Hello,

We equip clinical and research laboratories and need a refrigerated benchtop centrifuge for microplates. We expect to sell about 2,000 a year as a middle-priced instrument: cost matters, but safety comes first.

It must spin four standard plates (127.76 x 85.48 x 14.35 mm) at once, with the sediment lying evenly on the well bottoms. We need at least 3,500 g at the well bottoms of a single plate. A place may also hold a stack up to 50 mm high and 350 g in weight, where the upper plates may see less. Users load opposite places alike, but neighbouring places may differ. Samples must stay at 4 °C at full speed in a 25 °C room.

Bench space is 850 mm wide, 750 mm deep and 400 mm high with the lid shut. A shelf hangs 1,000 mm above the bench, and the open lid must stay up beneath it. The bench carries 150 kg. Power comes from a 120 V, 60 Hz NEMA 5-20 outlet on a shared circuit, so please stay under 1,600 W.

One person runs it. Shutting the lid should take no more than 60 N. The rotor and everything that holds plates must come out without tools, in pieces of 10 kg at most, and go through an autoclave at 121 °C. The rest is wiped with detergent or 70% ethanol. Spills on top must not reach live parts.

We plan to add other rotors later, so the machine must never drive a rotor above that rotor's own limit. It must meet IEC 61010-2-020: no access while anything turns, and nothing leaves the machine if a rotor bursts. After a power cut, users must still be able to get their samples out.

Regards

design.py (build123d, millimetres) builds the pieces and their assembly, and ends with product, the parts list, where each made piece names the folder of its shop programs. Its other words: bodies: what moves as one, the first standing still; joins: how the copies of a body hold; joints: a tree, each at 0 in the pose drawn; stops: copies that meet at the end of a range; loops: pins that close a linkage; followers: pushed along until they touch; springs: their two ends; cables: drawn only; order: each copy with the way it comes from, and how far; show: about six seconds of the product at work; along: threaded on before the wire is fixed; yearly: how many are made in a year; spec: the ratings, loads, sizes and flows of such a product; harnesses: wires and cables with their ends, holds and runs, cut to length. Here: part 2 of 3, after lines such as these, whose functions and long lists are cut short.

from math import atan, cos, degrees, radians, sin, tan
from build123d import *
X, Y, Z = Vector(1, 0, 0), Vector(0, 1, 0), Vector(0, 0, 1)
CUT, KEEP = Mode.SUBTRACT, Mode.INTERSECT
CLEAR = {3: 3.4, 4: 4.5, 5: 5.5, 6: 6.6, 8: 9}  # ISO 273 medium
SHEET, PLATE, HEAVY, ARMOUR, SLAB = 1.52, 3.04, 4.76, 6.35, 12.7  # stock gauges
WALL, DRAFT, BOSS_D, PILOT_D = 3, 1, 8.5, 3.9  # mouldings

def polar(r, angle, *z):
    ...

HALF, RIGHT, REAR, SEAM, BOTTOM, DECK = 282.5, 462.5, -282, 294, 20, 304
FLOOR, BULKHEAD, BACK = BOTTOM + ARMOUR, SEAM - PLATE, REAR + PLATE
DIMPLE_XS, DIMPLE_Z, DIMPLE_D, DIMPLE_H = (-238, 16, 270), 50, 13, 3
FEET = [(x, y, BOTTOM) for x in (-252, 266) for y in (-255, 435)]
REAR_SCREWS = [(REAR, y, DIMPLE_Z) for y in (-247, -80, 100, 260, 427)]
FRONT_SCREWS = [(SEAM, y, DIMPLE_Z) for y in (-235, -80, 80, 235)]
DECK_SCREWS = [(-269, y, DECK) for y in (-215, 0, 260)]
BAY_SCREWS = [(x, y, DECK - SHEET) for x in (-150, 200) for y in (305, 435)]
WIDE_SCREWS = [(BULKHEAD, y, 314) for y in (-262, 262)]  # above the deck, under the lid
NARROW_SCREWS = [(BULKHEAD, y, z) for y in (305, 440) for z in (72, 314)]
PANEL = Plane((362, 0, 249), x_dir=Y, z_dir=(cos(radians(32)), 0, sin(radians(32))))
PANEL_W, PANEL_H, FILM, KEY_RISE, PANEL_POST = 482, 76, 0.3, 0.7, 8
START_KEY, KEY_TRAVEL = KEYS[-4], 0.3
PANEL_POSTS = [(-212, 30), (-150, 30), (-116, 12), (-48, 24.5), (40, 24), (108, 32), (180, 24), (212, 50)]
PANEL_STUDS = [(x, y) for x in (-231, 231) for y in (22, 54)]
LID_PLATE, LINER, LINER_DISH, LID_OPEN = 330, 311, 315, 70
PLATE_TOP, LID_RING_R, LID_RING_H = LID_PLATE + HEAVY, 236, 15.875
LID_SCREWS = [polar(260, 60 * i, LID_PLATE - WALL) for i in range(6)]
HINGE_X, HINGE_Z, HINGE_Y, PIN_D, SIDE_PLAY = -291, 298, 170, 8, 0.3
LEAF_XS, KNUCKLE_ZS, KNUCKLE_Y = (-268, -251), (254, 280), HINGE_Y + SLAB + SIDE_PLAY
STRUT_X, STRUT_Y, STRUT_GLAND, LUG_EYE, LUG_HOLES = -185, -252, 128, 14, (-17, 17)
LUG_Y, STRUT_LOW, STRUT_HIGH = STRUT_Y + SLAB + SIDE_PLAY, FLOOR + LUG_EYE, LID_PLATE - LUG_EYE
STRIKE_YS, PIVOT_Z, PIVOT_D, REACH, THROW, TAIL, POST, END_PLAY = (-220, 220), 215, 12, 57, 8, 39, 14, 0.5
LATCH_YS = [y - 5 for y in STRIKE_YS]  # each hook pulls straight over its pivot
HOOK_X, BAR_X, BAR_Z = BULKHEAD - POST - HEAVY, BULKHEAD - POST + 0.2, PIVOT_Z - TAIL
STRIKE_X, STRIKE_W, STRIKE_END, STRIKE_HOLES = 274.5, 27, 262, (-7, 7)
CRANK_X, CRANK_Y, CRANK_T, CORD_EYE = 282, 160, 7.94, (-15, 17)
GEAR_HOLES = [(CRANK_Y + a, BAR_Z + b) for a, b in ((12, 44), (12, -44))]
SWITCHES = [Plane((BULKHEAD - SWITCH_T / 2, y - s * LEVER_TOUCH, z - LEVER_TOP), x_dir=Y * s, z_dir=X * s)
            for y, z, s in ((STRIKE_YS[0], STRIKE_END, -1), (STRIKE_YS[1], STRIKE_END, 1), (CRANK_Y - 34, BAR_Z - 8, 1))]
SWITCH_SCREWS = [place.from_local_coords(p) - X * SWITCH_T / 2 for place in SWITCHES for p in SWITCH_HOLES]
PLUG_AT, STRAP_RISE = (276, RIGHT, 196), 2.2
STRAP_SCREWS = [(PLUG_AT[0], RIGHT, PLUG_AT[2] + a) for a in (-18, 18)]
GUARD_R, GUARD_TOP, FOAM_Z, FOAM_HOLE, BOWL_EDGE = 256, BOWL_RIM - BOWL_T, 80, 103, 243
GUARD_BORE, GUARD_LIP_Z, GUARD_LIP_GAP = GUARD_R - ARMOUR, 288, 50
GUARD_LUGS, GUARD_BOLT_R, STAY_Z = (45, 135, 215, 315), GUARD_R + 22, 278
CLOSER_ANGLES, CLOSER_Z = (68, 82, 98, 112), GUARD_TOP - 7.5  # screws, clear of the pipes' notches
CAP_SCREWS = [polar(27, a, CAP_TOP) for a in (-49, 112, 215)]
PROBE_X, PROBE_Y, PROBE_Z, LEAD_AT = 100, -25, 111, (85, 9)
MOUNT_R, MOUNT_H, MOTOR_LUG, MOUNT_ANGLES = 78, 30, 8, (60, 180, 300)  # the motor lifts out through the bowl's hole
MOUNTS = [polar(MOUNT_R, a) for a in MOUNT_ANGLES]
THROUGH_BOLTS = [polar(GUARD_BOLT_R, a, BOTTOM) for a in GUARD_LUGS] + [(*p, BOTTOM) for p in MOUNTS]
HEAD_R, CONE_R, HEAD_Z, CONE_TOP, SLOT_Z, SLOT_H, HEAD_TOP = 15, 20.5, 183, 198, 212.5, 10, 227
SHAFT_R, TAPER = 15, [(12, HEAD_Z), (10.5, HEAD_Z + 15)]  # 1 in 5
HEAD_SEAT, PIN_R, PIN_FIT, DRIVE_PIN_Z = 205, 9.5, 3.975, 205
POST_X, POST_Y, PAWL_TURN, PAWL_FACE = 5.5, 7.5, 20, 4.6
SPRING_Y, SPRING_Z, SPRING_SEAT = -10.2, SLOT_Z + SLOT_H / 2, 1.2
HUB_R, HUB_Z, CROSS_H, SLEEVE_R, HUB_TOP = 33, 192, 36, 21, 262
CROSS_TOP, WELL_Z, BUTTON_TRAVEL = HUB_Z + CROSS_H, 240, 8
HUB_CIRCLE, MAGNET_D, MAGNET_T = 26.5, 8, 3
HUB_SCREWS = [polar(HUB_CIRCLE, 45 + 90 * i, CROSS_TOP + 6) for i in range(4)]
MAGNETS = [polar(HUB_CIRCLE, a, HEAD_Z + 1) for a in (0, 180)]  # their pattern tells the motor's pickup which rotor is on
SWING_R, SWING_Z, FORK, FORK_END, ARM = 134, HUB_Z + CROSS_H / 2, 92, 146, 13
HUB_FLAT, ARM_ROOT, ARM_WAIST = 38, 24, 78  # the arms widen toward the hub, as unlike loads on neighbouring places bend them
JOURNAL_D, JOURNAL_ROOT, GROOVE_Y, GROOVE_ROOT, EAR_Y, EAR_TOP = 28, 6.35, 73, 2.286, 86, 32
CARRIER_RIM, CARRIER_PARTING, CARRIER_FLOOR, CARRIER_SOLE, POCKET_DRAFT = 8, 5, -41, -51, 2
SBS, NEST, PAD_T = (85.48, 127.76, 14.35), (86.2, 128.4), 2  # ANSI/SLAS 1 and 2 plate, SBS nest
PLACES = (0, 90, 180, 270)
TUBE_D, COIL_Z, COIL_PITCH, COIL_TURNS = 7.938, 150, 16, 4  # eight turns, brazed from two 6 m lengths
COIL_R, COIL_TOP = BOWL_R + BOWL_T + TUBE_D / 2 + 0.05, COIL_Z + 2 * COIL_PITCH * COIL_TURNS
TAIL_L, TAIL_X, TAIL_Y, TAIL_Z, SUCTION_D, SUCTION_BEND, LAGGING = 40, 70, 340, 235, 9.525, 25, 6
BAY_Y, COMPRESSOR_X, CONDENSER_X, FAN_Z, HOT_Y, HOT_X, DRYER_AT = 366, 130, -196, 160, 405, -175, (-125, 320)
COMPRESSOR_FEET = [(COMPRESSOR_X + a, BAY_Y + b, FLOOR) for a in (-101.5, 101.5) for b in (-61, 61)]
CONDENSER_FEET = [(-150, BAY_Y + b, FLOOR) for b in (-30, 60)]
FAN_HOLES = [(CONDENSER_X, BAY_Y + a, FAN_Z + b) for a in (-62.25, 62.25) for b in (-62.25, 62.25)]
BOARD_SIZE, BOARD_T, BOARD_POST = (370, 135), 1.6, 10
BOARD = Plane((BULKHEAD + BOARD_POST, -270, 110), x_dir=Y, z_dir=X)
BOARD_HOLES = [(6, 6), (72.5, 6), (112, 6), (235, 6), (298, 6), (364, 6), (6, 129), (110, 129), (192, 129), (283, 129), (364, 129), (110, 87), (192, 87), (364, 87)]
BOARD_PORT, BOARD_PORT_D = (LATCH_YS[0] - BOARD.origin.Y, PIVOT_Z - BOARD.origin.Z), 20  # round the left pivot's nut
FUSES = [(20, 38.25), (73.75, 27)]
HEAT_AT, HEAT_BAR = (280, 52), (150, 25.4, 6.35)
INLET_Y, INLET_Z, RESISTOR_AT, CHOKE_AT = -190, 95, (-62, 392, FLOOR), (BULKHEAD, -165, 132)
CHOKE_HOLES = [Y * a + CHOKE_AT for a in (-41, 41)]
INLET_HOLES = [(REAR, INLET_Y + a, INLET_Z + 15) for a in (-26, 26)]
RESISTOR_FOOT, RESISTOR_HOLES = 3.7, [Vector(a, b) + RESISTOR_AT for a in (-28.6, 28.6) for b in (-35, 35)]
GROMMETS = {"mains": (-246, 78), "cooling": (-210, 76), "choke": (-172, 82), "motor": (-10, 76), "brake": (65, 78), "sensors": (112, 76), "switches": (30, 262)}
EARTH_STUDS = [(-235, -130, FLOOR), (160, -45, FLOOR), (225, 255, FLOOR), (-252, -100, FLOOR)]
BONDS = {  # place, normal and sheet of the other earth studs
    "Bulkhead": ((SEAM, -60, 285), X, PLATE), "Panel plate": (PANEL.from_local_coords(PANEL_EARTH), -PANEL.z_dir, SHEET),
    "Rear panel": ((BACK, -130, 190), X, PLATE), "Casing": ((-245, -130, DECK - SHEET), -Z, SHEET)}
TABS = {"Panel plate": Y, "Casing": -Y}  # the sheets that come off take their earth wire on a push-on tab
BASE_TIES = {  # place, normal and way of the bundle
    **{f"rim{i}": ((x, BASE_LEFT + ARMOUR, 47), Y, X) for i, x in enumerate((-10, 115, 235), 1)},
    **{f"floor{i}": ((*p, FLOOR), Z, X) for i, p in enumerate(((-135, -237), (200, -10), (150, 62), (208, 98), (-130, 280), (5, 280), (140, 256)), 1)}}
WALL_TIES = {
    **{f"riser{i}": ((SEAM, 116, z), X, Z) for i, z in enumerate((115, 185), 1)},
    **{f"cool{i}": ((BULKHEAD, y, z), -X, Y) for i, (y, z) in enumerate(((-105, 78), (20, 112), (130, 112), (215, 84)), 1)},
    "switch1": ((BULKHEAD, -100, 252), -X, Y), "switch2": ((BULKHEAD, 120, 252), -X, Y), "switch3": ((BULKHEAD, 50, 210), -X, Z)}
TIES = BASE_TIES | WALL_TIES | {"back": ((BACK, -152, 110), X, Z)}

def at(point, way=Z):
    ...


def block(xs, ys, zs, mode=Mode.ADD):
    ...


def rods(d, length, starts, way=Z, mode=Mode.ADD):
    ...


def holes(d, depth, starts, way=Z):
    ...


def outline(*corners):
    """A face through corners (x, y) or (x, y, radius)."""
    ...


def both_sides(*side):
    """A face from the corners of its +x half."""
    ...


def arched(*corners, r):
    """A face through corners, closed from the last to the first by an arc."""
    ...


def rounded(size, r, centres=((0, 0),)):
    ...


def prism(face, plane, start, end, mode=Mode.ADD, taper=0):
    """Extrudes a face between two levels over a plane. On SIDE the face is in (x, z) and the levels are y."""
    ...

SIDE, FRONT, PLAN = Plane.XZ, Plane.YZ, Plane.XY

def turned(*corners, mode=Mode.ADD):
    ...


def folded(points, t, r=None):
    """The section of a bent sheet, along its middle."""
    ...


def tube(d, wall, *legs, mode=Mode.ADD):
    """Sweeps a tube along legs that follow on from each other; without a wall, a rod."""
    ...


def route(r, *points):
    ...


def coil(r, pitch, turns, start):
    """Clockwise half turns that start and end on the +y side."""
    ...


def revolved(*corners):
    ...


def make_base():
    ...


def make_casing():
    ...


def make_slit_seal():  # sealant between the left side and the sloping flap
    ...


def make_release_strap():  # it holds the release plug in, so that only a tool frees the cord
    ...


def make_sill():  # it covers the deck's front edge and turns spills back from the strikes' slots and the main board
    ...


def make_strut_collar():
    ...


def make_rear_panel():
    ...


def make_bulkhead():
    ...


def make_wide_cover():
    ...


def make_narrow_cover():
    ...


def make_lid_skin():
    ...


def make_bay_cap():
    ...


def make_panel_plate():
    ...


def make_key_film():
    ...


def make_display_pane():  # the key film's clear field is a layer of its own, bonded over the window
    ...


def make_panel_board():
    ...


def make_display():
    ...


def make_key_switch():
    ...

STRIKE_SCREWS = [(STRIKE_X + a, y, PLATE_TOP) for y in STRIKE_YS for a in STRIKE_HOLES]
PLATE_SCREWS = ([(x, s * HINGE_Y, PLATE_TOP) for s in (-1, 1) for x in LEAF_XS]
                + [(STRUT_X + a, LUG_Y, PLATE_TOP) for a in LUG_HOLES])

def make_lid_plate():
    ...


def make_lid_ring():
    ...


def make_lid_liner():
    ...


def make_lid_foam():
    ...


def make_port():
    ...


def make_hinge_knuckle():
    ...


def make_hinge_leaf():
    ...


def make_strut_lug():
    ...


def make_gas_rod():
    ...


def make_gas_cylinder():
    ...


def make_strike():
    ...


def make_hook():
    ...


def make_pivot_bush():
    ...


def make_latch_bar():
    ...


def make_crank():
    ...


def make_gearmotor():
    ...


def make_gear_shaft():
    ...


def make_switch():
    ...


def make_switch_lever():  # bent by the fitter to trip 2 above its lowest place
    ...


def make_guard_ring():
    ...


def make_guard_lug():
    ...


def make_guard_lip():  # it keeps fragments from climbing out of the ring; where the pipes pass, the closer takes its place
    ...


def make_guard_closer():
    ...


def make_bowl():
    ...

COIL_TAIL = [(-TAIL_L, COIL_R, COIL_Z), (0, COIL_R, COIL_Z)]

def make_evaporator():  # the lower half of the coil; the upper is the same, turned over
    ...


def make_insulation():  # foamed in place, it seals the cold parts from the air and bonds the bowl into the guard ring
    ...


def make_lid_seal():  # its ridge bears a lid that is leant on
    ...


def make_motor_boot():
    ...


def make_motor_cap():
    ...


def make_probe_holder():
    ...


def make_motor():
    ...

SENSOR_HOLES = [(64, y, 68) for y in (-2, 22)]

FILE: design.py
def make_motor_shaft():
    top = TAPER[1][1]
    return revolved((0, 50), (SHAFT_R, 50), (SHAFT_R, HEAD_Z - 2), (TAPER[0][0] + 0.21, HEAD_Z - 2), (TAPER[1][0] + 0.01, top), (2.5, top), (2.5, top - 14), (0, top - 14))


HEAD_OUTSIDE = [(CONE_R, HEAD_Z), (CONE_R, HEAD_Z + 2), (HEAD_R - 0.05, CONE_TOP), (HEAD_R - 0.05, HEAD_TOP - 1), (HEAD_R - 1, HEAD_TOP)]
HEAD_TAPER = [(CLEAR[5] / 2, HEAD_Z + 17), (TAPER[1][0] - 0.2, HEAD_Z + 17), TAPER[0]]


def make_drive_head():
    with BuildPart() as head:
        turned(*HEAD_OUTSIDE, (4.5, HEAD_TOP), (4.5, HEAD_SEAT), (CLEAR[5] / 2, HEAD_SEAT), *HEAD_TAPER)
        with PolarLocations(0, 2):
            block((-POST_X, 20), (-20, POST_Y), (SLOT_Z, SLOT_Z + SLOT_H), CUT)
            holes(3.5, SPRING_SEAT, [(-POST_X, SPRING_Y, SPRING_Z)], -X)
            holes(PIN_FIT, HEAD_TOP - DRIVE_PIN_Z, [(PIN_R, 0, HEAD_TOP)], -Z)
            holes(3.8, HEAD_TOP - DRIVE_PIN_Z + 1, [(PIN_R, 0, HEAD_TOP)], -Z)
    return head.part


def pawl_outline():
    """Swung out, about its pin. Folded in, its back lies inside the head's cylinder; with the rotor off, the two teeth stop each other."""
    with BuildSketch() as sketch:
        with Locations(polar(-PIN_R, PAWL_TURN)):
            Circle(HEAD_R - 0.5)
        add(outline((PAWL_FACE - PIN_R, -20), (8, -20), (8, 1), (2.5, 5, 2), (-3, 5.5, 3), (-11, 2.6, 1), (-11, 0.7), (PAWL_FACE - PIN_R, 0.7, 1.7)), mode=KEEP)
    return sketch.sketch


PAWL_T = SLOT_H - 0.2


def make_pawl():
    with BuildPart() as pawl:
        prism(pawl_outline(), PLAN, 0, PAWL_T)
        holes(4.1, PAWL_T, [(0, 0)])
        holes(3.5, SPRING_SEAT, [(PAWL_FACE - PIN_R, SPRING_Y, PAWL_T / 2)], X)
    return pawl.part


# Rotor

SLEEVE_BORE = [(SLEEVE_R - 0.5, SLOT_Z + 0.4), (HEAD_R, SLOT_Z - 0.3), (HEAD_R, CONE_TOP - 0.12), (CONE_R, HEAD_Z + 2), (CONE_R + 0.5, HEAD_Z + 1)]  # 7 degree ramp
SLEEVE_OUTSIDE = [(HUB_R, HEAD_Z + 1), (HUB_R, HUB_Z), (SLEEVE_R + 0.025, HUB_Z), (SLEEVE_R + 0.025, SLOT_Z - 1.5)]  # pressed into the cross


def make_hub_sleeve():
    with BuildPart() as sleeve:
        turned(*SLEEVE_OUTSIDE, *SLEEVE_BORE)
        holes(5, 60, HUB_SCREWS, -Z)
        holes(MAGNET_D + 0.1, MAGNET_T, MAGNETS)
    return sleeve.part


def cross_outline(tip=((FORK_END, FORK, 0),)):
    """Four arms on the diagonals, each with a solid head; tip is the head's corner beside a trunnion."""
    web, root = ARM / 2 ** 0.5, ARM_ROOT / 2 ** 0.5
    arm = [(HUB_FLAT, HUB_FLAT - root, 25), (ARM_WAIST, ARM_WAIST - web, 100), (FORK + web, FORK, 20), *tip, (FORK_END, FORK + 23, 10)]
    arm += [(y, x, r) for x, y, r in reversed(arm)]
    return outline(*[(*tuple(Vector(x, y).rotate(Axis.Z, a))[:2], r) for a in PLACES for x, y, r in arm])


TRUNNIONS = [Rot(Z=a) * at((SWING_R, s * FORK, SWING_Z), Y * -s) for a in PLACES for s in (-1, 1)]
JOURNAL = (JOURNAL_D / 2 - 0.07, FORK - GROOVE_Y - 0.3, 2)  # its radius under the sliding coat, length and the radius of its edge
BALANCE_HOLES = [polar(168, a + 45) for a in PLACES]


def make_rotor_cross():
    r, length, _ = JOURNAL
    trunnion = revolved((0, -1), (r + JOURNAL_ROOT + 0.5, 0), (r, 0, JOURNAL_ROOT), JOURNAL, (0, length))
    with BuildPart() as cross:
        prism(cross_outline(), PLAN, HUB_Z, CROSS_TOP)
        with Locations(*TRUNNIONS):
            add(trunnion)
        block((-FORK_END, FORK_END), (-FORK_END, FORK_END), (HUB_Z, CROSS_TOP), KEEP)  # a flat on the journals' unloaded side
        holes(2 * SLEEVE_R, CROSS_H, [(0, 0, HUB_Z)])
        holes(CLEAR[5], 60, HUB_SCREWS, -Z)
        holes(12, CROSS_H, [(*p, HUB_Z) for p in BALANCE_HOLES])
    return cross.part


KNOB_R, KNOB_Z, WAIST_R, FLANGE_TOP = 21.5, HUB_TOP - 7, 14, HUB_SCREWS[0][2]  # two fingers hook under the knob
KNOB = [(HUB_R, CROSS_TOP), (HUB_R, FLANGE_TOP - 0.5), (HUB_R - 0.5, FLANGE_TOP), (KNOB_R, FLANGE_TOP), (KNOB_R, HUB_TOP - 2), (KNOB_R - 2, HUB_TOP)]
SPIGOT_BORE = 17
SPIGOT = [(SLEEVE_R - 0.5, CROSS_TOP - 3), (SLEEVE_R - 0.02, CROSS_TOP - 2.5), (SLEEVE_R - 0.02, CROSS_TOP)]  # centres the cap in the cross
COLLAR_Z, DRIVE_HOLES, DRIVE_HOLE_D, LEAD_IN = 233, [polar(PIN_R, 60 * i, CROSS_TOP) for i in range(6)], 4.4, 8.4


def make_hub_cap():
    with BuildPart() as cap:
        turned(*SPIGOT, *KNOB, (11, HUB_TOP), (11, WELL_Z), (3.1, WELL_Z), (3.1, COLLAR_Z), (4.25, COLLAR_Z), (4.25, CROSS_TOP),
               (SPIGOT_BORE, CROSS_TOP), (SPIGOT_BORE, SPIGOT[0][1]))
        turned((WAIST_R, FLANGE_TOP), (HUB_R, FLANGE_TOP), (HUB_R, KNOB_Z), (WAIST_R, KNOB_Z), mode=CUT)
        holes(DRIVE_HOLE_D, 8, DRIVE_HOLES)
        with Locations(*DRIVE_HOLES):
            Cone(LEAD_IN / 2, 0, LEAD_IN / 2, align=(Align.CENTER, Align.CENTER, Align.MIN), mode=CUT)
        holes(CLEAR[5], 6, HUB_SCREWS, -Z)
    return cap.part


BUTTON_SEAT = WELL_Z + 18
PLUNGER = [(0.4, SLOT_Z + SLOT_H - 0.6), (4, SLOT_Z + SLOT_H + 5.6), (4, COLLAR_Z), (3, COLLAR_Z), (3, BUTTON_SEAT),
           (1.5, BUTTON_SEAT), (1.5, BUTTON_SEAT + 1.5), (2, BUTTON_SEAT + 1.5), (2, BUTTON_SEAT + 7), (1.5, BUTTON_SEAT + 7.5)]
BUTTON = [(10.9, WELL_Z + BUTTON_TRAVEL), (10.9, 273), (9.9, 274)]


def make_plunger():
    return revolved((0, PLUNGER[0][1]), *PLUNGER, (0, PLUNGER[-1][1]))


def make_button():
    z = BUTTON_SEAT
    return revolved(*BUTTON, (0, BUTTON[-1][1]), (0, z + 12.5), (1.65, z + 11.5), (1.65, z + 9), (2, z + 9), (2, z), (5.5, z), (5.5, BUTTON[0][1]))


def carrier_pocket():
    with BuildPart() as pocket:
        prism(rounded((92.8, 132.4), 8), PLAN, CARRIER_FLOOR, EAR_TOP + 5, taper=-POCKET_DRAFT)
        fillet(pocket.edges().group_by(Axis.Z)[0], 2.4)
    return pocket.part


def carrier_forging():
    plan = both_sides((26, -EAR_Y, 10), (53.5, -69, 8), (53.5, 69, 8), (26, EAR_Y, 10))
    with BuildPart() as forging:
        for z in (EAR_TOP + 1, CARRIER_SOLE - 1):
            prism(plan, PLAN, CARRIER_PARTING, z, taper=2)
        prism(both_sides((44, CARRIER_SOLE, 4), (56, CARRIER_SOLE + 12), (56, CARRIER_RIM), (40, CARRIER_RIM, 12), (16, EAR_TOP, 14)), SIDE, -FORK, FORK, KEEP)
        prism(both_sides((68, CARRIER_SOLE, 4), (74, CARRIER_FLOOR, 4), (FORK, 4), (FORK, EAR_TOP + 5)), FRONT, -FORK, FORK, KEEP)
        add(carrier_pocket(), mode=CUT)
    return forging.part


GROOVE = [(JOURNAL_D / 2 + 4, CARRIER_SOLE - 1), (JOURNAL_D / 2, CARRIER_SOLE + 21), (JOURNAL_D / 2, 0)]


def make_carrier():
    with BuildPart() as groove:
        prism(arched(*[(-x, z) for x, z in reversed(GROOVE)], *GROOVE, r=-JOURNAL_D / 2), SIDE, GROOVE_Y, FORK)
        fillet(groove.edges().group_by(Axis.Y)[0], GROOVE_ROOT)
    with BuildPart() as carrier:
        add(carrier_forging())
        with PolarLocations(0, 2):
            add(groove.part, mode=CUT)
    return carrier.part


def make_tray():  # its handles lean with the carrier's walls, which back them in the spin
    (u, v), z, tab_y, tab_w, handle_w, relief = [s / 2 for s in NEST], SHEET / 2, 44, 20, 40, 2

    def channel(half, h, lean):
        """The walls stand half from the middle at the height of the plate's base."""
        w, top = (half + SHEET / 2 + (level - SHEET - PAD_T) * tan(radians(lean)) for level in (z, h))
        side = [(w, z), (top, h), (top + 1.6, h + 8)]
        return folded([(-x, y) for x, y in reversed(side)] + side, SHEET)

    with BuildPart() as tray:
        prism(rounded(SBS[:2], 4), PLAN, 0, SHEET)
        prism(rounded((7, tab_w + 2 * relief), 0.5, [(a * u, b * tab_y) for a in (-1, 1) for b in (-1, 1)]), PLAN, 0, SHEET, CUT)
        prism(rounded((handle_w + 2 * relief, 7), 0.5, [(0, -v), (0, v)]), PLAN, 0, SHEET, CUT)
        prism(channel(v, 71, POCKET_DRAFT), FRONT, -handle_w / 2, handle_w / 2)
        for s in (-1, 1):
            prism(channel(u, 12, 0), SIDE, s * tab_y - tab_w / 2, s * tab_y + tab_w / 2)
            prism(rounded((26, 16), 8), Plane((0, s * v, 56), x_dir=X, z_dir=Y.rotate(Axis.X, -s * POCKET_DRAFT)), -5, 5, CUT)
    return tray.part


def make_pad():  # it bears the plate's whole base
    with BuildPart() as pad:
        prism(rounded([s - 0.2 for s in NEST], 3), PLAN, 0, PAD_T)
        fillet(pad.edges().group_by(Axis.Z)[0], SHEET)
    return pad.part


def make_microplate():  # ANSI/SLAS 4 wells
    with BuildPart() as plate:
        prism(rounded(SBS[:2], 3.18), PLAN, 0, 2.41)
        prism(rounded((82, 124), 2), PLAN, 0, SBS[2])
        holes(6.6, 11, [(9 * i - 31.5, 9 * j - 49.5, SBS[2]) for i in range(8) for j in range(12)], -Z)
    return plate.part


# Cooling

def make_compressor():
    stubs = [(TAIL_X, TAIL_Y, TAIL_Z + 10), (TAIL_X, HOT_Y, TAIL_Z + 10)]
    with BuildPart() as unit:
        prism(rounded((200, 150), 70, [(COMPRESSOR_X, BAY_Y)]), PLAN, FLOOR + 14, 218)
        fillet(unit.edges().group_by(Axis.Z)[-1], 45)
        prism(rounded((231, 150), 14, [(COMPRESSOR_X, BAY_Y)]), PLAN, FLOOR + 12, FLOOR + 15)
        rods(22, 19, COMPRESSOR_FEET)
        holes(CLEAR[6], 19, COMPRESSOR_FEET)
        block((130, 185), (275, 310), (80, 140))
        rods(11.5, 65, stubs, -Z)
        rods(6.35, 55, [(COMPRESSOR_X + 60, BAY_Y, 200)])  # charging stub, brazed shut
        for stub, d in zip(stubs, (SUCTION_D, 6.35)):
            holes(d + 0.15, 10, [stub], -Z)
        holes(4.8, 70, stubs, -Z)
    return unit.part


def make_condenser():
    xs, ys = (CONDENSER_X - 66, CONDENSER_X), (BAY_Y - 75, BAY_Y + 75)
    with BuildPart() as unit:
        block(xs, ys, (FLOOR, 288))
        block((xs[0], xs[1] - 6), (ys[0] + 2, ys[1] - 2), (FLOOR + 2, 286), CUT)
        block((xs[1], -140), ys, (FLOOR, FLOOR + 2))
        with Locations(*[(0, 0, 36 + 8 * i) for i in range(31)]):
            block((xs[0], xs[1] - 22), ys, (0, 1))
        rods(8, 258, [(xs[0] + 22, BAY_Y + 25 * i - 62.5, FLOOR + 2) for i in range(6)])
        holes(134, 6, [(CONDENSER_X, BAY_Y, FAN_Z)], -X)
        holes(4, 6, FAN_HOLES, -X)
        holes(CLEAR[6], 2, CONDENSER_FEET)
        tube(8.5, 1, route(10, (CONDENSER_X - 1, HOT_Y, 240), (HOT_X, HOT_Y, 240), (HOT_X, HOT_Y, 262)))
        tube(8.5, 1, route(10, (CONDENSER_X - 1, DRYER_AT[1], 42), (*DRYER_AT, 42), (*DRYER_AT, 64)))
    return unit.part


def make_fan():
    centre = (CONDENSER_X, BAY_Y, FAN_Z)
    with BuildPart() as fan:
        prism(rounded((140, 140), 8, [centre[1:]]), FRONT, CONDENSER_X, CONDENSER_X + 6)
        rods(139, 38, [centre], X)
        holes(134, 38, [centre], X)
        rods(56, 38, [centre], X)
        with Locations(at(X * 19 + centre, X)), PolarLocations(47, 5):
            Box(41, 2, 34, rotation=(40, 0, 0))
        holes(CLEAR[4], 6, FAN_HOLES, X)
    return fan.part


# Both of the compressor's pipes hang in a loop that takes up its shaking
HOT_PIPE = [(x, HOT_Y, z) for x, z in ((TAIL_X, TAIL_Z), (TAIL_X, 286), (-20, 286), (-20, 130), (-80, 130), (-80, 286), (HOT_X, 286), (HOT_X, 252))]
SUCTION = [(TAIL_L - 10, COIL_R, COIL_TOP), (TAIL_X, COIL_R, COIL_TOP), (TAIL_X, 302, COIL_TOP), (0, 302, COIL_TOP), (0, 302, 140), (0, 372, 140),
           (0, 372, 286), (TAIL_X, TAIL_Y, 286), (TAIL_X, TAIL_Y, TAIL_Z)]
CAPILLARY = (16, 3, 8)  # radius, pitch and turns of its coil
CAPILLARY_IN, CAPILLARY_TOP = [(*DRYER_AT, 150), (*DRYER_AT, 180), (-105, DRYER_AT[1], 180)], 180 + CAPILLARY[1] * CAPILLARY[2]
CAPILLARY_OUT = [(*CAPILLARY_IN[-1][:2], CAPILLARY_TOP), (-TAIL_X, DRYER_AT[1], CAPILLARY_TOP), (-TAIL_X, DRYER_AT[1], COIL_TOP),
                 (-TAIL_X, COIL_R, COIL_TOP), (-TAIL_X, COIL_R, COIL_Z), (10 - TAIL_L, COIL_R, COIL_Z)]


def make_discharge_pipe():
    with BuildPart() as pipe:
        tube(6.35, 0.8, route(16, *HOT_PIPE))
    return pipe.part


def make_suction_pipe():  # it slips over the coil's tail
    with BuildPart() as pipe:
        tube(SUCTION_D, 0.7, route(SUCTION_BEND, *SUCTION))
    return pipe.part


def make_lagging():  # from the chamber's foam to the compressor's stub
    with BuildPart() as lagging:
        tube(SUCTION_D + 2 * LAGGING, LAGGING - 0.02, route(SUCTION_BEND, *SUCTION[:-1], (TAIL_X, TAIL_Y, TAIL_Z + 10)))
        holes(2 * GUARD_BORE, DECK, [(0, 0)])
    return lagging.part


def make_capillary():
    with BuildPart() as pipe:
        tube(2, 0.5, route(8, *CAPILLARY_IN), *coil(*CAPILLARY, CAPILLARY_IN[-1]), route(8, *CAPILLARY_OUT))
    return pipe.part


# Electrics

def make_main_board():
    with BuildPart() as board:
        block((0, BOARD_SIZE[0]), (0, BOARD_SIZE[1]), (0, BOARD_T))
        holes(3.2, BOARD_T, BOARD_HOLES)
        holes(BOARD_PORT_D, BOARD_T, [BOARD_PORT])
        holes(2.7, BOARD_T, FUSES)
    return board.part


def make_heat_bar():
    with BuildPart() as bar:
        Box(*HEAT_BAR, align=(Align.CENTER, Align.CENTER, Align.MIN))
    return bar.part


def make_thermal_pad():
    with BuildPart() as pad:
        prism(rounded((HEAT_BAR[0] + 8, HEAT_BAR[1] + 8), 2), PLAN, 0, 0.8)
    return pad.part


def make_inlet():  # IEC 60320 C20
    with BuildPart() as inlet:
        prism(rounded((62, 74), 4, [(INLET_Y, INLET_Z + 15)]), FRONT, REAR - 3, REAR)
        prism(rounded((40, 66), 2, [(INLET_Y, INLET_Z + 15)]), FRONT, REAR, REAR + 40)
        block((REAR - 3, REAR + 15), (INLET_Y - 15, INLET_Y + 15), (INLET_Z - 11, INLET_Z + 11), CUT)
        block((REAR - 3, REAR + 8), (INLET_Y - 14, INLET_Y + 14), (INLET_Z + 24, INLET_Z + 44), CUT)
        holes(3.1, 24, [(REAR, INLET_Y, INLET_Z + 22)])
        holes(CLEAR[3], 3, INLET_HOLES, -X)
    return inlet.part


def make_rocker():
    with BuildPart() as rocker:
        prism(outline((3, -12), (7.9, 12), (-4, 12), (-5, 0), (-9, -12)), PLAN, -9.9, 9.9)
        rods(3, 23.8, [(0, 0, -11.9)])
    return rocker.part


def make_connector():  # IEC 60320 C19
    with BuildPart() as plug:
        block((0, 18), (-15.02, 15.02), (-11.02, 11.02))
        prism(rounded((34, 27), 4), FRONT, 0, -32, taper=4)
        rods(13, 48, [(0, 0, 0)], -X)
    return plug.part


def make_mains_plug():  # NEMA 5-20P
    with BuildPart() as plug:
        prism(rounded((28, 26), 6, [(0, 13)]), SIDE, 0, -38)
        for x, size in ((6.35, (1.5, 6.35)), (-7.9, (6.35, 1.5))):
            prism(rounded(size, 0.2, [(x, 16.7)]), SIDE, -38, -54)
        rods(4.75, 21, [(0, -38, 4.8)], -Y)
    return plug.part


def make_brake_resistor():  # on the base, in the fan's draught
    with BuildPart() as resistor:
        for width, height in ((72.5, RESISTOR_FOOT), (45.5, 41.8)):
            prism(rounded((width, 89.7), 1, [RESISTOR_AT[:2]]), PLAN, FLOOR, FLOOR + height)
        holes(CLEAR[4], RESISTOR_FOOT, RESISTOR_HOLES)
    return resistor.part


def make_choke():  # EI 66 core
    with BuildPart() as choke:
        for size, depths in (((94, 26), (0, SHEET)), ((68, 26), (0, 56)), ((43, 50), (12, 44))):
            prism(rounded(size, 3, [CHOKE_AT[1:]]), FRONT, *[BULKHEAD - depth for depth in depths])
        holes(CLEAR[4], SHEET, CHOKE_HOLES, -X)
    return choke.part


TAB_END = (13, 4)


def make_earth_tab():  # its blade lies in the wire's receptacle
    with BuildPart() as tab:
        prism(folded([(-4, 0.4), (6, 0.4), (10, TAB_END[1]), TAB_END], 0.8), SIDE, -4, 4)
        holes(4.3, 0.8, [(0, 0)])
    return tab.part


def make_imbalance_sensor():
    with BuildPart() as sensor:
        block((-8, 8), (-7, 7), (0, 8))
        block((-15.4, 15.4), (-7, 7), (0, 2))
        holes(CLEAR[3], 2, [(-12, 0), (12, 0)])
    return sensor.part


def make_tie_mount():
    with BuildPart() as mount:
        block((-9.5, 9.5), (-9.5, 9.5), (0, 1.5))
        block((-4, 4), (-4, 4), (0, 5))
        with PolarLocations(0, 2, angular_range=180):
            block((-4, 4), (-2.5, 2.5), (1.5, 3.5), CUT)
    return mount.part


# Standard parts

def screw(d, length, head_d, head_h, crown):
    with BuildPart() as part:
        turned((0, -length), (d / 2 - 0.5, -length), (d / 2, 0.5 - length), (d / 2, 0), (head_d / 2, 0), (head_d / 2, head_h, crown), (0, head_h))
        with BuildSketch(PLAN.offset(head_h)):
            RegularPolygon(d / 3, 6, major_radius=False)
        extrude(amount=-head_h * 0.6, mode=CUT)
    return part.part


def ring(bore, d, h):
    return revolved((bore / 2, 0), (d / 2, 0), (d / 2, h), (bore / 2, h))


def nut(d, flats, h, collar=0):
    with BuildPart() as part:
        with BuildSketch():
            RegularPolygon(flats / 2, 6, major_radius=False)
            Circle(d / 2, mode=CUT)
        extrude(amount=h)
        add(ring(d, flats * 0.92, h + collar))
    return part.part


def clevis_pin(d, grip, groove):
    r = d / 2 - 0.03
    return revolved((0, -2), (r + 2, -2), (r + 2, 0), (r, 0), (r, grip), (groove / 2, grip), (groove / 2, grip + 0.75), (r, grip + 0.75), (r, grip + 2.5), (0, grip + 2.5))


def e_clip(groove, d):
    with BuildPart() as clip:
        add(ring(groove, d, 0.7))
        block((0, d), (-groove * 0.42, groove * 0.42), (0, 0.7), CUT)
    return clip.part


def make_stay():
    with BuildPart() as stay:
        add(nut(6, 10, BULKHEAD - GUARD_R))
        rods(6, 26, [(0, 0, -6)])
    return stay.part


HINGE_GRIP, BAR_GRIP, PAWL_SPRING_L = 2 * (SLAB + SIDE_PLAY), HEAVY + PLATE + END_PLAY, POST_X + PAWL_FACE + 2 * SPRING_SEAT
HINGE_PINS = ([at((HINGE_X, s * (KNUCKLE_Y + SLAB / 2), HINGE_Z), Y * -s) for s in (-1, 1)]
              + [at((STRUT_X, LUG_Y + SLAB / 2, z), -Y) for z in (STRUT_LOW, STRUT_HIGH)])
BAR_PINS = [at((HOOK_X, y - THROW, BAR_Z), X) for y in LATCH_YS]
CARRIERS = [Rot(Z=a) * Pos(SWING_R, 0, SWING_Z) for a in PLACES]
PAWLS = [Rot(Z=a) for a in (0, 180)]
CORD_END = (-262, -385, 0)


def make_pawl_spring():
    return ring(2.5, 3.2, PAWL_SPRING_L)


def make_button_spring():
    return ring(8, 10, BUTTON_SEAT - WELL_Z)


def upright(x, y, z):
    """Places a piece that is drawn flat parallel to the bulkhead."""
    return Pos(x, y, z) * Location(FRONT)


if __name__ == "__main__":
    here, panel, board = Location(), Location(PANEL), Location(BOARD)
    m3, m3_long = (screw(3, length, 5.6, 2.4, 1.2) for length in (6, 14))
    m4, m4_long = (screw(4, length, 7.6, 2.2, 1.9) for length in (8, 16))
    m6_short, m6, m6_long = (screw(6, length, 10.5, 3.3, 2.8) for length in (10, 12, 16))
    tapping, tapping_long = (screw(4.8, length, 9.1, 4, 2) for length in (16, 22))
    strike_screw, compressor_screw, pivot_screw = (screw(6, length, 10, 6, 0.5) for length in (16, 25, 35))
    m5, m8, fan_screw, hub_screw = screw(5, 10, 9.5, 2.75, 2.4), screw(8, 25, 13, 8, 0.7), screw(4, 12, 7, 4, 0.4), screw(5, 50, 8.5, 5, 0.4)
    m4_nut, m8_nut = nut(4, 7, 3.2, 1.8), nut(8, 13, 6.8, 2.4)
    foot = revolved((0, -BOTTOM), (19, -BOTTOM, 5), (21, 0), (3, 0), (3, 8), (0, 8))
    mount = revolved((0, -20), (4, -20), (4, 0), (15, 0), (15, MOUNT_H), (4, MOUNT_H), (4, MOUNT_H + 20), (0, MOUNT_H + 20))
    clinch_nut = revolved((2, -0.9), (2.7, -0.9), (2.7, 0), (3.95, 0), (3.95, 2), (2, 2))
    grommet = revolved((5.5, -2.5), (7.8, -2.5), (8.9, 0), (8, 0), (8, PLATE), (10.5, PLATE), (10.5, PLATE + 2), (5.5, PLATE + 2))
    dryer = revolved((2.4, 54), (3.175, 54), (3.175, 68), (9.5, 76), (9.5, 140), (2.5, 148), (2.5, 160), (1.05, 160), (1.05, 146), (2.4, 140))
    plug = revolved((0, 2), (7, 2, 1), (7, 0), (5, 0), (5, -SHEET), (5.3, -SHEET - 0.3), (4.5, -7), (3.5, -7), (3.8, 0), (0, 0))
    knuckle, leaf, lug, guard_lug, strike = make_hinge_knuckle(), make_hinge_leaf(), make_strut_lug(), make_guard_lug(), make_strike()
    hook, bush, switch, lever, pawl, tie_mount = make_hook(), make_pivot_bush(), make_switch(), make_switch_lever(), make_pawl(), make_tie_mount()
    evaporator, carrier, tray, pad, microplate = make_evaporator(), make_carrier(), make_tray(), make_pad(), make_microplate()
    probe = Pos(PROBE_X, PROBE_Y, PROBE_Z) * Location(SIDE)
    assembly = Compound(children=[
        here * make_base(),  # Base-1
        *[Pos(p) * foot for p in FEET],  # Foot
        here * make_casing(),  # Casing-1
        here * make_slit_seal(),  # Slit seal-1
        *[at((x, y - s * DIMPLE_H, DIMPLE_Z), Y * s) * m6_short for y, s in ((-HALF, -1), (RIGHT, 1)) for x in DIMPLE_XS],  # Casing screw
        *[Pos(p) * m3 for p in DECK_SCREWS],  # Deck screw
        here * make_sill(),  # Sill-1
        here * make_strut_collar(),  # Strut collar-1
        here * make_rear_panel(),  # Rear panel-1
        *[at(p, -X) * m6_short for p in REAR_SCREWS],  # Rear screw
        here * make_bulkhead(),  # Bulkhead-1
        at((GUARD_R, 0, STAY_Z), X) * make_stay(),  # Spacer-1
        *[at(p, X) * m6_short for p in FRONT_SCREWS + [(SEAM, 0, STAY_Z)]],  # Bulkhead screw
        here * make_wide_cover(),  # Wide cover-1
        here * make_narrow_cover(),  # Narrow cover-1
        *[at(p, -X) * tapping for p in WIDE_SCREWS + NARROW_SCREWS],  # Cover screw
        here * make_bay_cap(),  # Bay cap-1
        *[at(p, -Z) * tapping for p in BAY_SCREWS],  # Bay screw
        panel * make_panel_plate(),  # Panel plate-1
        panel * Pos(Z=SHEET) * make_key_film(),  # Key film-1
        panel * Pos(Z=SHEET + FILM) * make_display_pane(),  # Display pane-1
        panel * Pos(Z=SHEET - PANEL_POST - BOARD_T) * make_panel_board(),  # Panel board-1
        panel * Pos(Z=SHEET - PANEL_POST) * make_display(),  # Display-1
        panel * Pos(*START_KEY[:2], SHEET - PANEL_POST) * make_key_switch(),  # Start switch-1
        panel * Pos(*START_KEY[:2], SHEET - PANEL_POST + 1.5) * ring(0, 3.5, PANEL_POST - 1),  # Start switch stem-1
        *[panel * at((*p, SHEET), -Z) * ring(3, 4.2, PANEL_POST) for p in PANEL_POSTS],  # Panel standoff
        *[panel * at((*p, SHEET - PANEL_POST - BOARD_T), -Z) * m3 for p in PANEL_POSTS],  # Panel screw
        *[panel * at((*p, SHEET), -Z) * ring(0, 3, 10) for p in PANEL_STUDS],  # Panel stud
        *[panel * at((*p, -WALL), -Z) * nut(3, 5.5, 2.4, 1.6) for p in PANEL_STUDS],  # Panel nut
        here * make_lid_skin(),  # Lid skin-1
        here * make_lid_plate(),  # Lid plate-1
        Pos(Z=LID_PLATE - LID_RING_H) * make_lid_ring(),  # Lid ring-1
        here * make_lid_foam(),  # Lid foam-1
        here * make_lid_liner(),  # Lid liner-1
        here * make_port(),  # Port-1
        *[at(p, -Z) * tapping_long for p in LID_SCREWS],  # Lid screw
        *[Pos(Y=s * KNUCKLE_Y) * knuckle for s in (-1, 1)],  # Hinge knuckle
        *[at((BACK, s * KNUCKLE_Y, z), X) * m6 for s in (-1, 1) for z in KNUCKLE_ZS],  # Knuckle screw
        *[Pos(Y=s * HINGE_Y) * leaf for s in (-1, 1)],  # Hinge arm
        *[Pos(p) * m6 for p in PLATE_SCREWS],  # Plate screw
        *[place * clevis_pin(PIN_D, HINGE_GRIP, 6) for place in HINGE_PINS],  # Hinge pin
        *[place * Pos(Z=HINGE_GRIP) * e_clip(6, 12) for place in HINGE_PINS],  # Hinge clip
        Pos(STRUT_X, LUG_Y, FLOOR) * lug,  # Strut lug-1
        Pos(STRUT_X, LUG_Y, LID_PLATE) * Rot(X=180) * lug,  # Strut lug-2
        *[at((STRUT_X + a, LUG_Y, BOTTOM), -Z) * m6_long for a in LUG_HOLES],  # Lug screw
        Pos(STRUT_X, STRUT_Y) * make_gas_rod(),  # Gas spring rod-1
        Pos(STRUT_X, STRUT_Y) * make_gas_cylinder(),  # Gas spring-1
        *[Pos(STRIKE_X, y) * strike for y in STRIKE_YS],  # Strike
        *[Pos(p) * strike_screw for p in STRIKE_SCREWS],  # Strike screw
        *[upright(HOOK_X, y, PIVOT_Z) * hook for y in LATCH_YS],  # Hook
        *[at((BULKHEAD, y, PIVOT_Z), -X) * bush for y in LATCH_YS],  # Pivot bush
        *[at((HOOK_X - END_PLAY, y, PIVOT_Z), -X) * ring(6.4, 18, 1.6) for y in LATCH_YS],  # Pivot washer
        *[at((HOOK_X - END_PLAY - 1.6, y, PIVOT_Z), -X) * pivot_screw for y in LATCH_YS],  # Pivot screw
        *[at((SEAM, y, PIVOT_Z), X) * nut(6, 10, 5.2, 1.8) for y in LATCH_YS],  # Pivot nut
        upright(BAR_X, -THROW, BAR_Z) * make_latch_bar(),  # Latch bar-1
        *[place * clevis_pin(6, BAR_GRIP, 4) for place in BAR_PINS],  # Bar pin
        *[place * Pos(Z=BAR_GRIP) * e_clip(4, 9) for place in BAR_PINS],  # Bar clip
        upright(CRANK_X, CRANK_Y, BAR_Z) * make_crank(),  # Crank-1
        at((BAR_X, CRANK_Y - THROW, BAR_Z), X) * revolved((0, 0), (2.5, 0), (2.5, 6), (2.54, 7), (2.54, 12), (0, 12)),  # Crank pin-1

        at((CRANK_X + CRANK_T / 2, CRANK_Y + 7.5, BAR_Z), Y) * revolved((0, 0), (2, 0), (2, -4.5), (1.5, -5), (0, -5)),  # Set screw-1
        upright(SEAM, CRANK_Y, BAR_Z) * make_gearmotor(),  # Gearmotor-1
        upright(SEAM, CRANK_Y, BAR_Z) * make_gear_shaft(),  # Gearmotor shaft-1
        *[at((BULKHEAD, *p), -X) * m4 for p in GEAR_HOLES],  # Gearmotor screw
        *[Location(place) * switch for place in SWITCHES],  # Switch
        *[Location(place) * lever for place in SWITCHES],  # Switch lever
        *[at(p, -X) * m3_long for p in SWITCH_SCREWS],  # Switch screw
        at(PLUG_AT, Y) * plug,  # Release plug-1
        here * make_release_strap(),  # Release strap-1
        *[at(Y * SHEET + p, Y) * m4 for p in STRAP_SCREWS],  # Strap screw
        *[at(Y * -SHEET + p, -Y) * clinch_nut for p in STRAP_SCREWS],  # Strap nut
        here * make_guard_ring(),  # Guard ring-1
        here * make_guard_lip(),  # Guard lip-1
        here * make_guard_closer(),  # Guard closer-1
        *[at(polar(GUARD_R, a, CLOSER_Z), polar(1, a, 0)) * m6_long for a in CLOSER_ANGLES],  # Closer screw
        *[Rot(Z=a) * Pos(Z=FLOOR) * guard_lug for a in GUARD_LUGS],  # Guard lug
        *[Pos(polar(GUARD_BOLT_R, a, FLOOR + ARMOUR)) * m8 for a in GUARD_LUGS],  # Guard screw
        here * make_bowl(),  # Bowl-1
        here * evaporator,  # Evaporator-1
        Pos(0.05, 0, COIL_Z + COIL_TOP) * Rot(Y=180) * evaporator,  # Evaporator-2
        here * make_insulation(),  # Insulation-1
        here * make_lid_seal(),  # Lid seal-1
        here * make_motor_boot(),  # Motor boot-1
        here * make_motor_cap(),  # Motor cap-1
        *[Pos(p) * m5 for p in CAP_SCREWS],  # Cap screw
        probe * make_probe_holder(),  # Probe holder-1
        probe * Pos(Z=-7) * ring(0, 3, 28),  # Probe-1
        *[Pos(*p, FLOOR) * mount for p in MOUNTS],  # Motor mount
        *[Pos(*p, FLOOR + MOUNT_H + MOTOR_LUG) * m8_nut for p in MOUNTS],  # Mount nut
        *[at(p, -Z) * m8_nut for p in THROUGH_BOLTS],  # Base nut
        here * make_motor(),  # Motor-1
        here * make_motor_shaft(),  # Motor shaft-1
        upright(64, 10, 68) * make_imbalance_sensor(),  # Imbalance sensor-1
        *[at(X * 2 + p, X) * m3 for p in SENSOR_HOLES],  # Sensor screw
        here * make_drive_head(),  # Drive head-1
        Pos(Z=HEAD_SEAT) * screw(5, 16, 8.5, 5, 0.4),  # Head screw-1
        *[turn * Pos(PIN_R, 0, DRIVE_PIN_Z) * revolved((0, 0), (2, 0, 0.4), (2, 30, 1.9), (0, 30)) for turn in PAWLS],  # Drive pin
        *[turn * Pos(PIN_R, 0, SLOT_Z + 0.1) * pawl for turn in PAWLS],  # Pawl
        *[turn * at((-POST_X - SPRING_SEAT, SPRING_Y, SPRING_Z), X) * make_pawl_spring() for turn in PAWLS],  # Pawl spring
        here * make_rotor_cross(),  # Rotor cross-1
        here * make_hub_sleeve(),  # Hub sleeve-1
        *[Pos(p) * ring(0, MAGNET_D, MAGNET_T) for p in MAGNETS],  # Rotor magnet
        here * make_hub_cap(),  # Hub cap-1
        *[Pos(p) * hub_screw for p in HUB_SCREWS],  # Hub screw
        here * make_plunger(),  # Plunger-1
        here * make_button(),  # Button-1
        Pos(Z=WELL_Z) * make_button_spring(),  # Button spring-1
        *[place * carrier for place in CARRIERS],  # Carrier
        *[place * Pos(Z=CARRIER_FLOOR) * tray for place in CARRIERS],  # Tray
        *[place * Pos(Z=CARRIER_FLOOR + SHEET) * pad for place in CARRIERS],  # Pad
        *[place * Pos(Z=CARRIER_FLOOR + SHEET + PAD_T) * microplate for place in CARRIERS],  # Microplate
        here * make_compressor(),  # Compressor-1
        *[Pos(Z * 19 + p) * compressor_screw for p in COMPRESSOR_FEET],  # Compressor screw
        here * make_condenser(),  # Condenser-1
        *[Pos(Z * 2 + p) * m6_short for p in CONDENSER_FEET],  # Condenser screw
        here * make_fan(),  # Fan-1
        *[at(X * 6 + p, X) * fan_screw for p in FAN_HOLES],  # Fan screw
        Pos(DRYER_AT) * dryer,  # Dryer-1
        here * make_discharge_pipe(),  # Discharge pipe-1
        here * make_suction_pipe(),  # Suction pipe-1
        here * make_lagging(),  # Lagging-1
        here * make_capillary(),  # Capillary-1
        at(X * -2 + COIL_TAIL[0], X) * ring(2.1, TUBE_D - 1.7, 10),  # Reducer-1
        board * make_main_board(),  # Main board-1
        *[board * Pos(*p, -BOARD_POST) * ring(3, 4.2, BOARD_POST) for p in BOARD_HOLES],  # Board standoff
        *[board * Pos(*p, BOARD_T) * m3 for p in BOARD_HOLES],  # Board screw
        board * Pos(*HEAT_AT, PLATE - BOARD_POST) * make_heat_bar(),  # Heat bar-1
        board * Pos(*HEAT_AT, PLATE - BOARD_POST + HEAT_BAR[2]) * make_thermal_pad(),  # Thermal pad-1
        here * make_brake_resistor(),  # Brake resistor-1
        *[Pos(Z * RESISTOR_FOOT + p) * m4_long for p in RESISTOR_HOLES],  # Resistor screw
        *[at(Z * -ARMOUR + p, -Z) * clinch_nut for p in RESISTOR_HOLES],  # Resistor nut
        here * make_choke(),  # Line choke-1
        *[at(X * -SHEET + p, -X) * m4 for p in CHOKE_HOLES],  # Choke screw
        *[at(X * PLATE + p, X) * clinch_nut for p in CHOKE_HOLES],  # Choke nut
        here * make_inlet(),  # Mains inlet-1
        Pos(REAR, INLET_Y, INLET_Z + 34) * make_rocker(),  # Mains rocker-1
        *[at(X * -3 + p, -X) * m3 for p in INLET_HOLES],  # Inlet screw
        Pos(REAR - 3, INLET_Y, INLET_Z) * make_connector(),  # Cord connector-1
        Pos(CORD_END) * make_mains_plug(),  # Mains plug-1
        *[Pos(Z * -ARMOUR + p) * ring(0, 4, 15) for p in EARTH_STUDS],  # Earth stud
        *[Pos(Z * 0.8 + p) * m4_nut for p in EARTH_STUDS],  # Earth nut
        *[at(way * -t + p, way) * ring(0, 4, 10) for p, way, t in BONDS.values()],  # Bonding stud
        *[at(way * 0.8 + p, way) * m4_nut for p, way, _ in BONDS.values()],  # Bonding nut
        *[Location(Plane(BONDS[sheet][0], out, BONDS[sheet][1])) * make_earth_tab() for sheet, out in TABS.items()],  # Earth tab
        *[at((BULKHEAD, *p), X) * grommet for p in GROMMETS.values()],  # Grommet
        *[at(p, normal) * tie_mount for p, normal, _ in TIES.values()],  # Tie mount
    ])


def copies(name, count, first=1):
    return [f"{name}-{i}" for i in range(first, first + count)]


def made(material, finish, *names, **more):
    return {n: {"folder": n.lower().replace(" ", "_"), "material": material, "finish": finish, **more} for n in names}


def bought(what, *names, **more):
    return {n: {"bought": what, **more} for n in names}


def threads(male, d, starts, way, length):
    pitch = {3: 0.5, 4: 0.7, 5: 0.8, 6: 1, 8: 1.25}[d]
    return [{"male": male, "d": d, "pitch": pitch, "from": p, "to": way * length + p} for p in starts]


def put(names, way, travel, **more):
    return {"put": [names] if isinstance(names, str) else names, "from": way, "travel": travel, **more}


def joined(how, host, *names):
    return [[n, host, how] for n in names]


def end(on, by, point, out, **more):
    return {"on": on, "by": by, "at": point, "out": out, **more}


def socket(ref):
    return {"board": "Main board-1", "ref": ref}


def earth(i, out):
    return end(f"Earth stud-{i}", "ring M4", EARTH_STUDS[i - 1], out, row=Z)


def bond(sheet, out):
    point, normal, _ = BONDS[sheet]
    return end(f"Bonding stud-{list(BONDS).index(sheet) + 1}", "ring M4", point, out, row=normal)


def tab(sheet):
    (point, normal, _), out = BONDS[sheet], TABS[sheet]
    return end(f"Earth tab-{list(TABS).index(sheet) + 1}", "spade 6.3", out * TAB_END[0] + normal * TAB_END[1] + point, out, row=normal.cross(out))


def tied(d, *names):
    """Ties for a bundle of diameter d."""
    return {n: {"tie": f"Tie mount-{list(TIES).index(n) + 1}", "at": TIES[n][1] * (5.2 + d / 2) + TIES[n][0], "along": TIES[n][2]} for n in names}


def through(grommet):
    """From behind the bulkhead to its front."""
    return [(x, *GROMMETS[grommet]) for x in (BULKHEAD - 7, SEAM + 5)]


def act(name, joint, grip, point, by, *curve, hold="Base-1"):
    return {"act": name, "joint": joint, "from": curve[0][0], "to": curve[-1][0], "grip": grip, "at": point, "hold": hold, "by": by, "curve": curve, "source": "worked"}


WHITE, WHITE_PAINT, ZINC, STAINLESS, BLACK, RUBBER = "#dedfdc plastic", "#dedfdc paint", "zinc steel", "stainless steel", "black plastic", "black rubber"
HOOK_TURN, PLUNGER_THREAD = 2 * degrees(atan(THROW / TAIL)), [(0, 0, BUTTON_SEAT + 1.5)]
EACH, OPENED = range(1, 5), {"latch": 180, "lid": LID_OPEN}
KEY_TOP = PANEL.from_local_coords((*START_KEY[:2], SHEET + 0.5))
BASE_MOUNTS, WALL_MOUNTS = copies("Tie mount", len(BASE_TIES)), copies("Tie mount", len(WALL_TIES), len(BASE_TIES) + 1)
REAR_MOUNT = f"Tie mount-{len(TIES)}"
MOTOR = "induction motor 3 x 85 V 750 W, 1.5 Nm up to 4700 rpm, top speed 15200 rpm, shaft 30, with speed sensor, rotor pickup and thermal cut-out"

PIECES = {
    **made("mild steel S235", ZINC, "Base", "Bulkhead", "Guard ring", "Guard lip", "Guard closer", "Guard lug", "Hinge knuckle", "Hinge arm", "Strut lug", "Strike", "Latch bar", "Crank"),
    **made("structural steel S355", ZINC, "Hook"),
    **made("mild steel S235", WHITE_PAINT, "Rear panel", "Lid plate", "Lid ring"),
    **made("steel DC01", WHITE_PAINT, "Casing", "Release strap"),
    **made("galvanised steel DX51D", ZINC, "Panel plate"),
    **made("ABS V0", WHITE, "Wide cover", "Narrow cover", "Bay cap", "Lid skin", "Lid liner"),
    **made("PC", "clear", "Port"),
    **made("PET", "#5b86bd plastic", "Key film", flexible=True),
    **made("PET", "clear", "Display pane", flexible=True),
    **made("FR4", "green", "Main board", "Panel board"),
    **made("foam", "#d9cf9c plastic", "Lid foam", "Insulation"),  # closed-cell grades
    **made("rubber EPDM", RUBBER, "Lid seal", "Motor boot", "Probe holder", "Pad", "Sill", "Strut collar"),
    **made("silicone", "grey rubber", "Thermal pad", "Slit seal"),
    **made("PA6-GF30", BLACK, "Motor cap"),
    **made("stainless steel 304", STAINLESS, "Bowl", "Pawl spring", "Button spring"),
    **made("stainless steel 303", STAINLESS, "Hub sleeve", "Hub cap"),
    **made("stainless steel 17-4PH", STAINLESS, "Drive head", "Rotor cross"),  # H1025: the bar is bought so, the forging is treated after it is cut
    **made("stainless steel 17-4PH", STAINLESS, "Plunger", threads=threads(True, 4, PLUNGER_THREAD, Z, 6)),
    **made("stainless steel 420", STAINLESS, "Pawl"),
    **made("aluminium 6061-T6", "#2e9a55 anodised aluminium", "Button", threads=threads(False, 4, PLUNGER_THREAD, Z, 7.5)),
    **made("aluminium 6061-T6", "aluminium", "Heat bar"),
    **made("aluminium 5052-H32", "anodised aluminium", "Tray"),
    **made("aluminium 7075-T6", "black anodised aluminium", "Carrier"),
    **made("brass C360", "brass", "Pivot bush"),
    **made("copper", "copper", "Evaporator", "Suction pipe", "Discharge pipe", "Capillary"),
    **bought("ISO7380 M6x10", "Casing screw", "Rear screw", "Bulkhead screw", "Condenser screw", finish=STAINLESS),
    **bought("ISO7380 M6x12", "Knuckle screw", "Plate screw", finish=STAINLESS),
    **bought("ISO7380 M6x16", "Lug screw", "Closer screw", finish=STAINLESS),
    **bought("ISO7380 M5x10", "Cap screw", finish=STAINLESS),
    **bought("ISO7380 M4x8", "Gearmotor screw", "Choke screw", "Strap screw", finish=STAINLESS),
    **bought("ISO7380 M4x16", "Resistor screw", finish=STAINLESS),
    **bought("ISO7045 M3x6", "Panel screw", "Board screw", "Sensor screw", "Deck screw", "Inlet screw", finish=STAINLESS),
    **bought("ISO7045 M3x14", "Switch screw"),
    **bought("TAPPING 4.8x16", "Cover screw", "Bay screw"),
    **bought("TAPPING 4.8x22", "Lid screw"),
    **bought("ISO4762 M4x12", "Fan screw"),
    **bought("ISO4762 M5x16", "Head screw", finish=STAINLESS),
    **bought("ISO4762 M5x50", "Hub screw", finish=STAINLESS),
    **bought("ISO4762 M6x16", "Strike screw"),
    **bought("ISO4762 M6x25", "Compressor screw"),
    **bought("ISO4762 M6x35", "Pivot screw"),
    **bought("ISO4762 M8x25", "Guard screw"),
    **bought("ISO4026 M4x5", "Set screw"),
    **bought("ISO10511 M3", "Panel nut"),
    **bought("ISO10511 M4", "Earth nut", "Bonding nut"),
    **bought("ISO7040 M6", "Pivot nut"),
    **bought("ISO7040 M8", "Mount nut", "Base nut"),
    **bought("CLINCH M4", "Resistor nut", "Choke nut", "Strap nut"),
    **bought("wide washer 6.4 x 18 x 1.6, ISO 7093", "Pivot washer", material="steel", finish=ZINC),
    **bought("samarium-cobalt disc magnet 8 x 3", "Rotor magnet", material="steel", finish="steel"),
    **bought("push-on earth tab 6.3 for an M4 stud", "Earth tab", material="brass", finish="brass"),
    **bought("hardened dowel pin 4 x 30, one end round", "Drive pin", material="stainless steel", finish=STAINLESS),
    **bought("half-length grooved pin 5 x 12", "Crank pin", material="steel", finish="steel"),
    **bought("DIN6799 6", "Hinge clip"),
    **bought("DIN6799 4", "Bar clip"),
    **bought("STANDOFF M3x8", "Panel standoff"),
    **bought("STANDOFF M3x10", "Board standoff"),
    **bought("STUD M3x10", "Panel stud"),
    **bought("STUD M4x10", "Bonding stud"),
    **bought("STUD M4x15", "Earth stud"),
    **bought("grooved clevis pin 8 x 26, hardened", "Hinge pin", material="steel", finish=ZINC),
    **bought("grooved clevis pin 6 x 8, hardened", "Bar pin", material="steel", finish=ZINC),
    **bought("rubber foot 42 x 20 with M6 stud", "Foot", material="rubber", finish="#b4b8ba plastic", grams=45, threads=threads(True, 6, [(0, 0, 0)], Z, 8)),
    **bought("rubber vibration mount 30 x 30 with M8 studs", "Motor mount", material="rubber", finish=RUBBER, grams=55,
             threads=threads(True, 8, [(0, 0, 0)], -Z, 20) + threads(True, 8, [(0, 0, MOUNT_H)], Z, 20)),
    **bought("gas spring 450 N, 8/18, stroke 150", "Gas spring", "Gas spring rod", material="steel", finish="black paint", grams=110),
    **bought(MOTOR, "Motor", material="aluminium", finish="aluminium", grams=6500,
             threads=threads(False, 5, [(x, y, z - WALL) for x, y, z in CAP_SCREWS], -Z, 12) + threads(False, 3, SENSOR_HOLES, -X, 10)),
    **bought(MOTOR, "Motor shaft", material="steel", finish="blackened steel",
             threads=threads(False, 5, [(0, 0, TAPER[1][1])], -Z, 14)),
    **bought("spur gearmotor 12 V 8 W 15 rpm 2 Nm", "Gearmotor", material="zinc", finish=ZINC, grams=260,
             threads=threads(False, 4, [(y - CRANK_Y, z - BAR_Z, 0) for y, z in GEAR_HOLES], Z, 10)),
    **bought("spur gearmotor 12 V 8 W 15 rpm 2 Nm", "Gearmotor shaft", material="steel", finish="steel"),
    **bought("microswitch V3 with hinge lever, gold contacts", "Switch", material="PBT", finish=BLACK),
    **bought("microswitch V3 with hinge lever, gold contacts", "Switch lever", material="stainless steel", finish=STAINLESS),
    **bought("tactile switch 6 x 6 x 8.5, 2.5 N", "Start switch", "Start switch stem", material="PA6", finish=BLACK),
    **bought("imbalance sensor (accelerometer) 5 V", "Imbalance sensor", material="PBT", finish=BLACK, grams=8),
    **bought("NTC temperature probe 10k, 3 x 28", "Probe", material="stainless steel", finish=STAINLESS, grams=2),
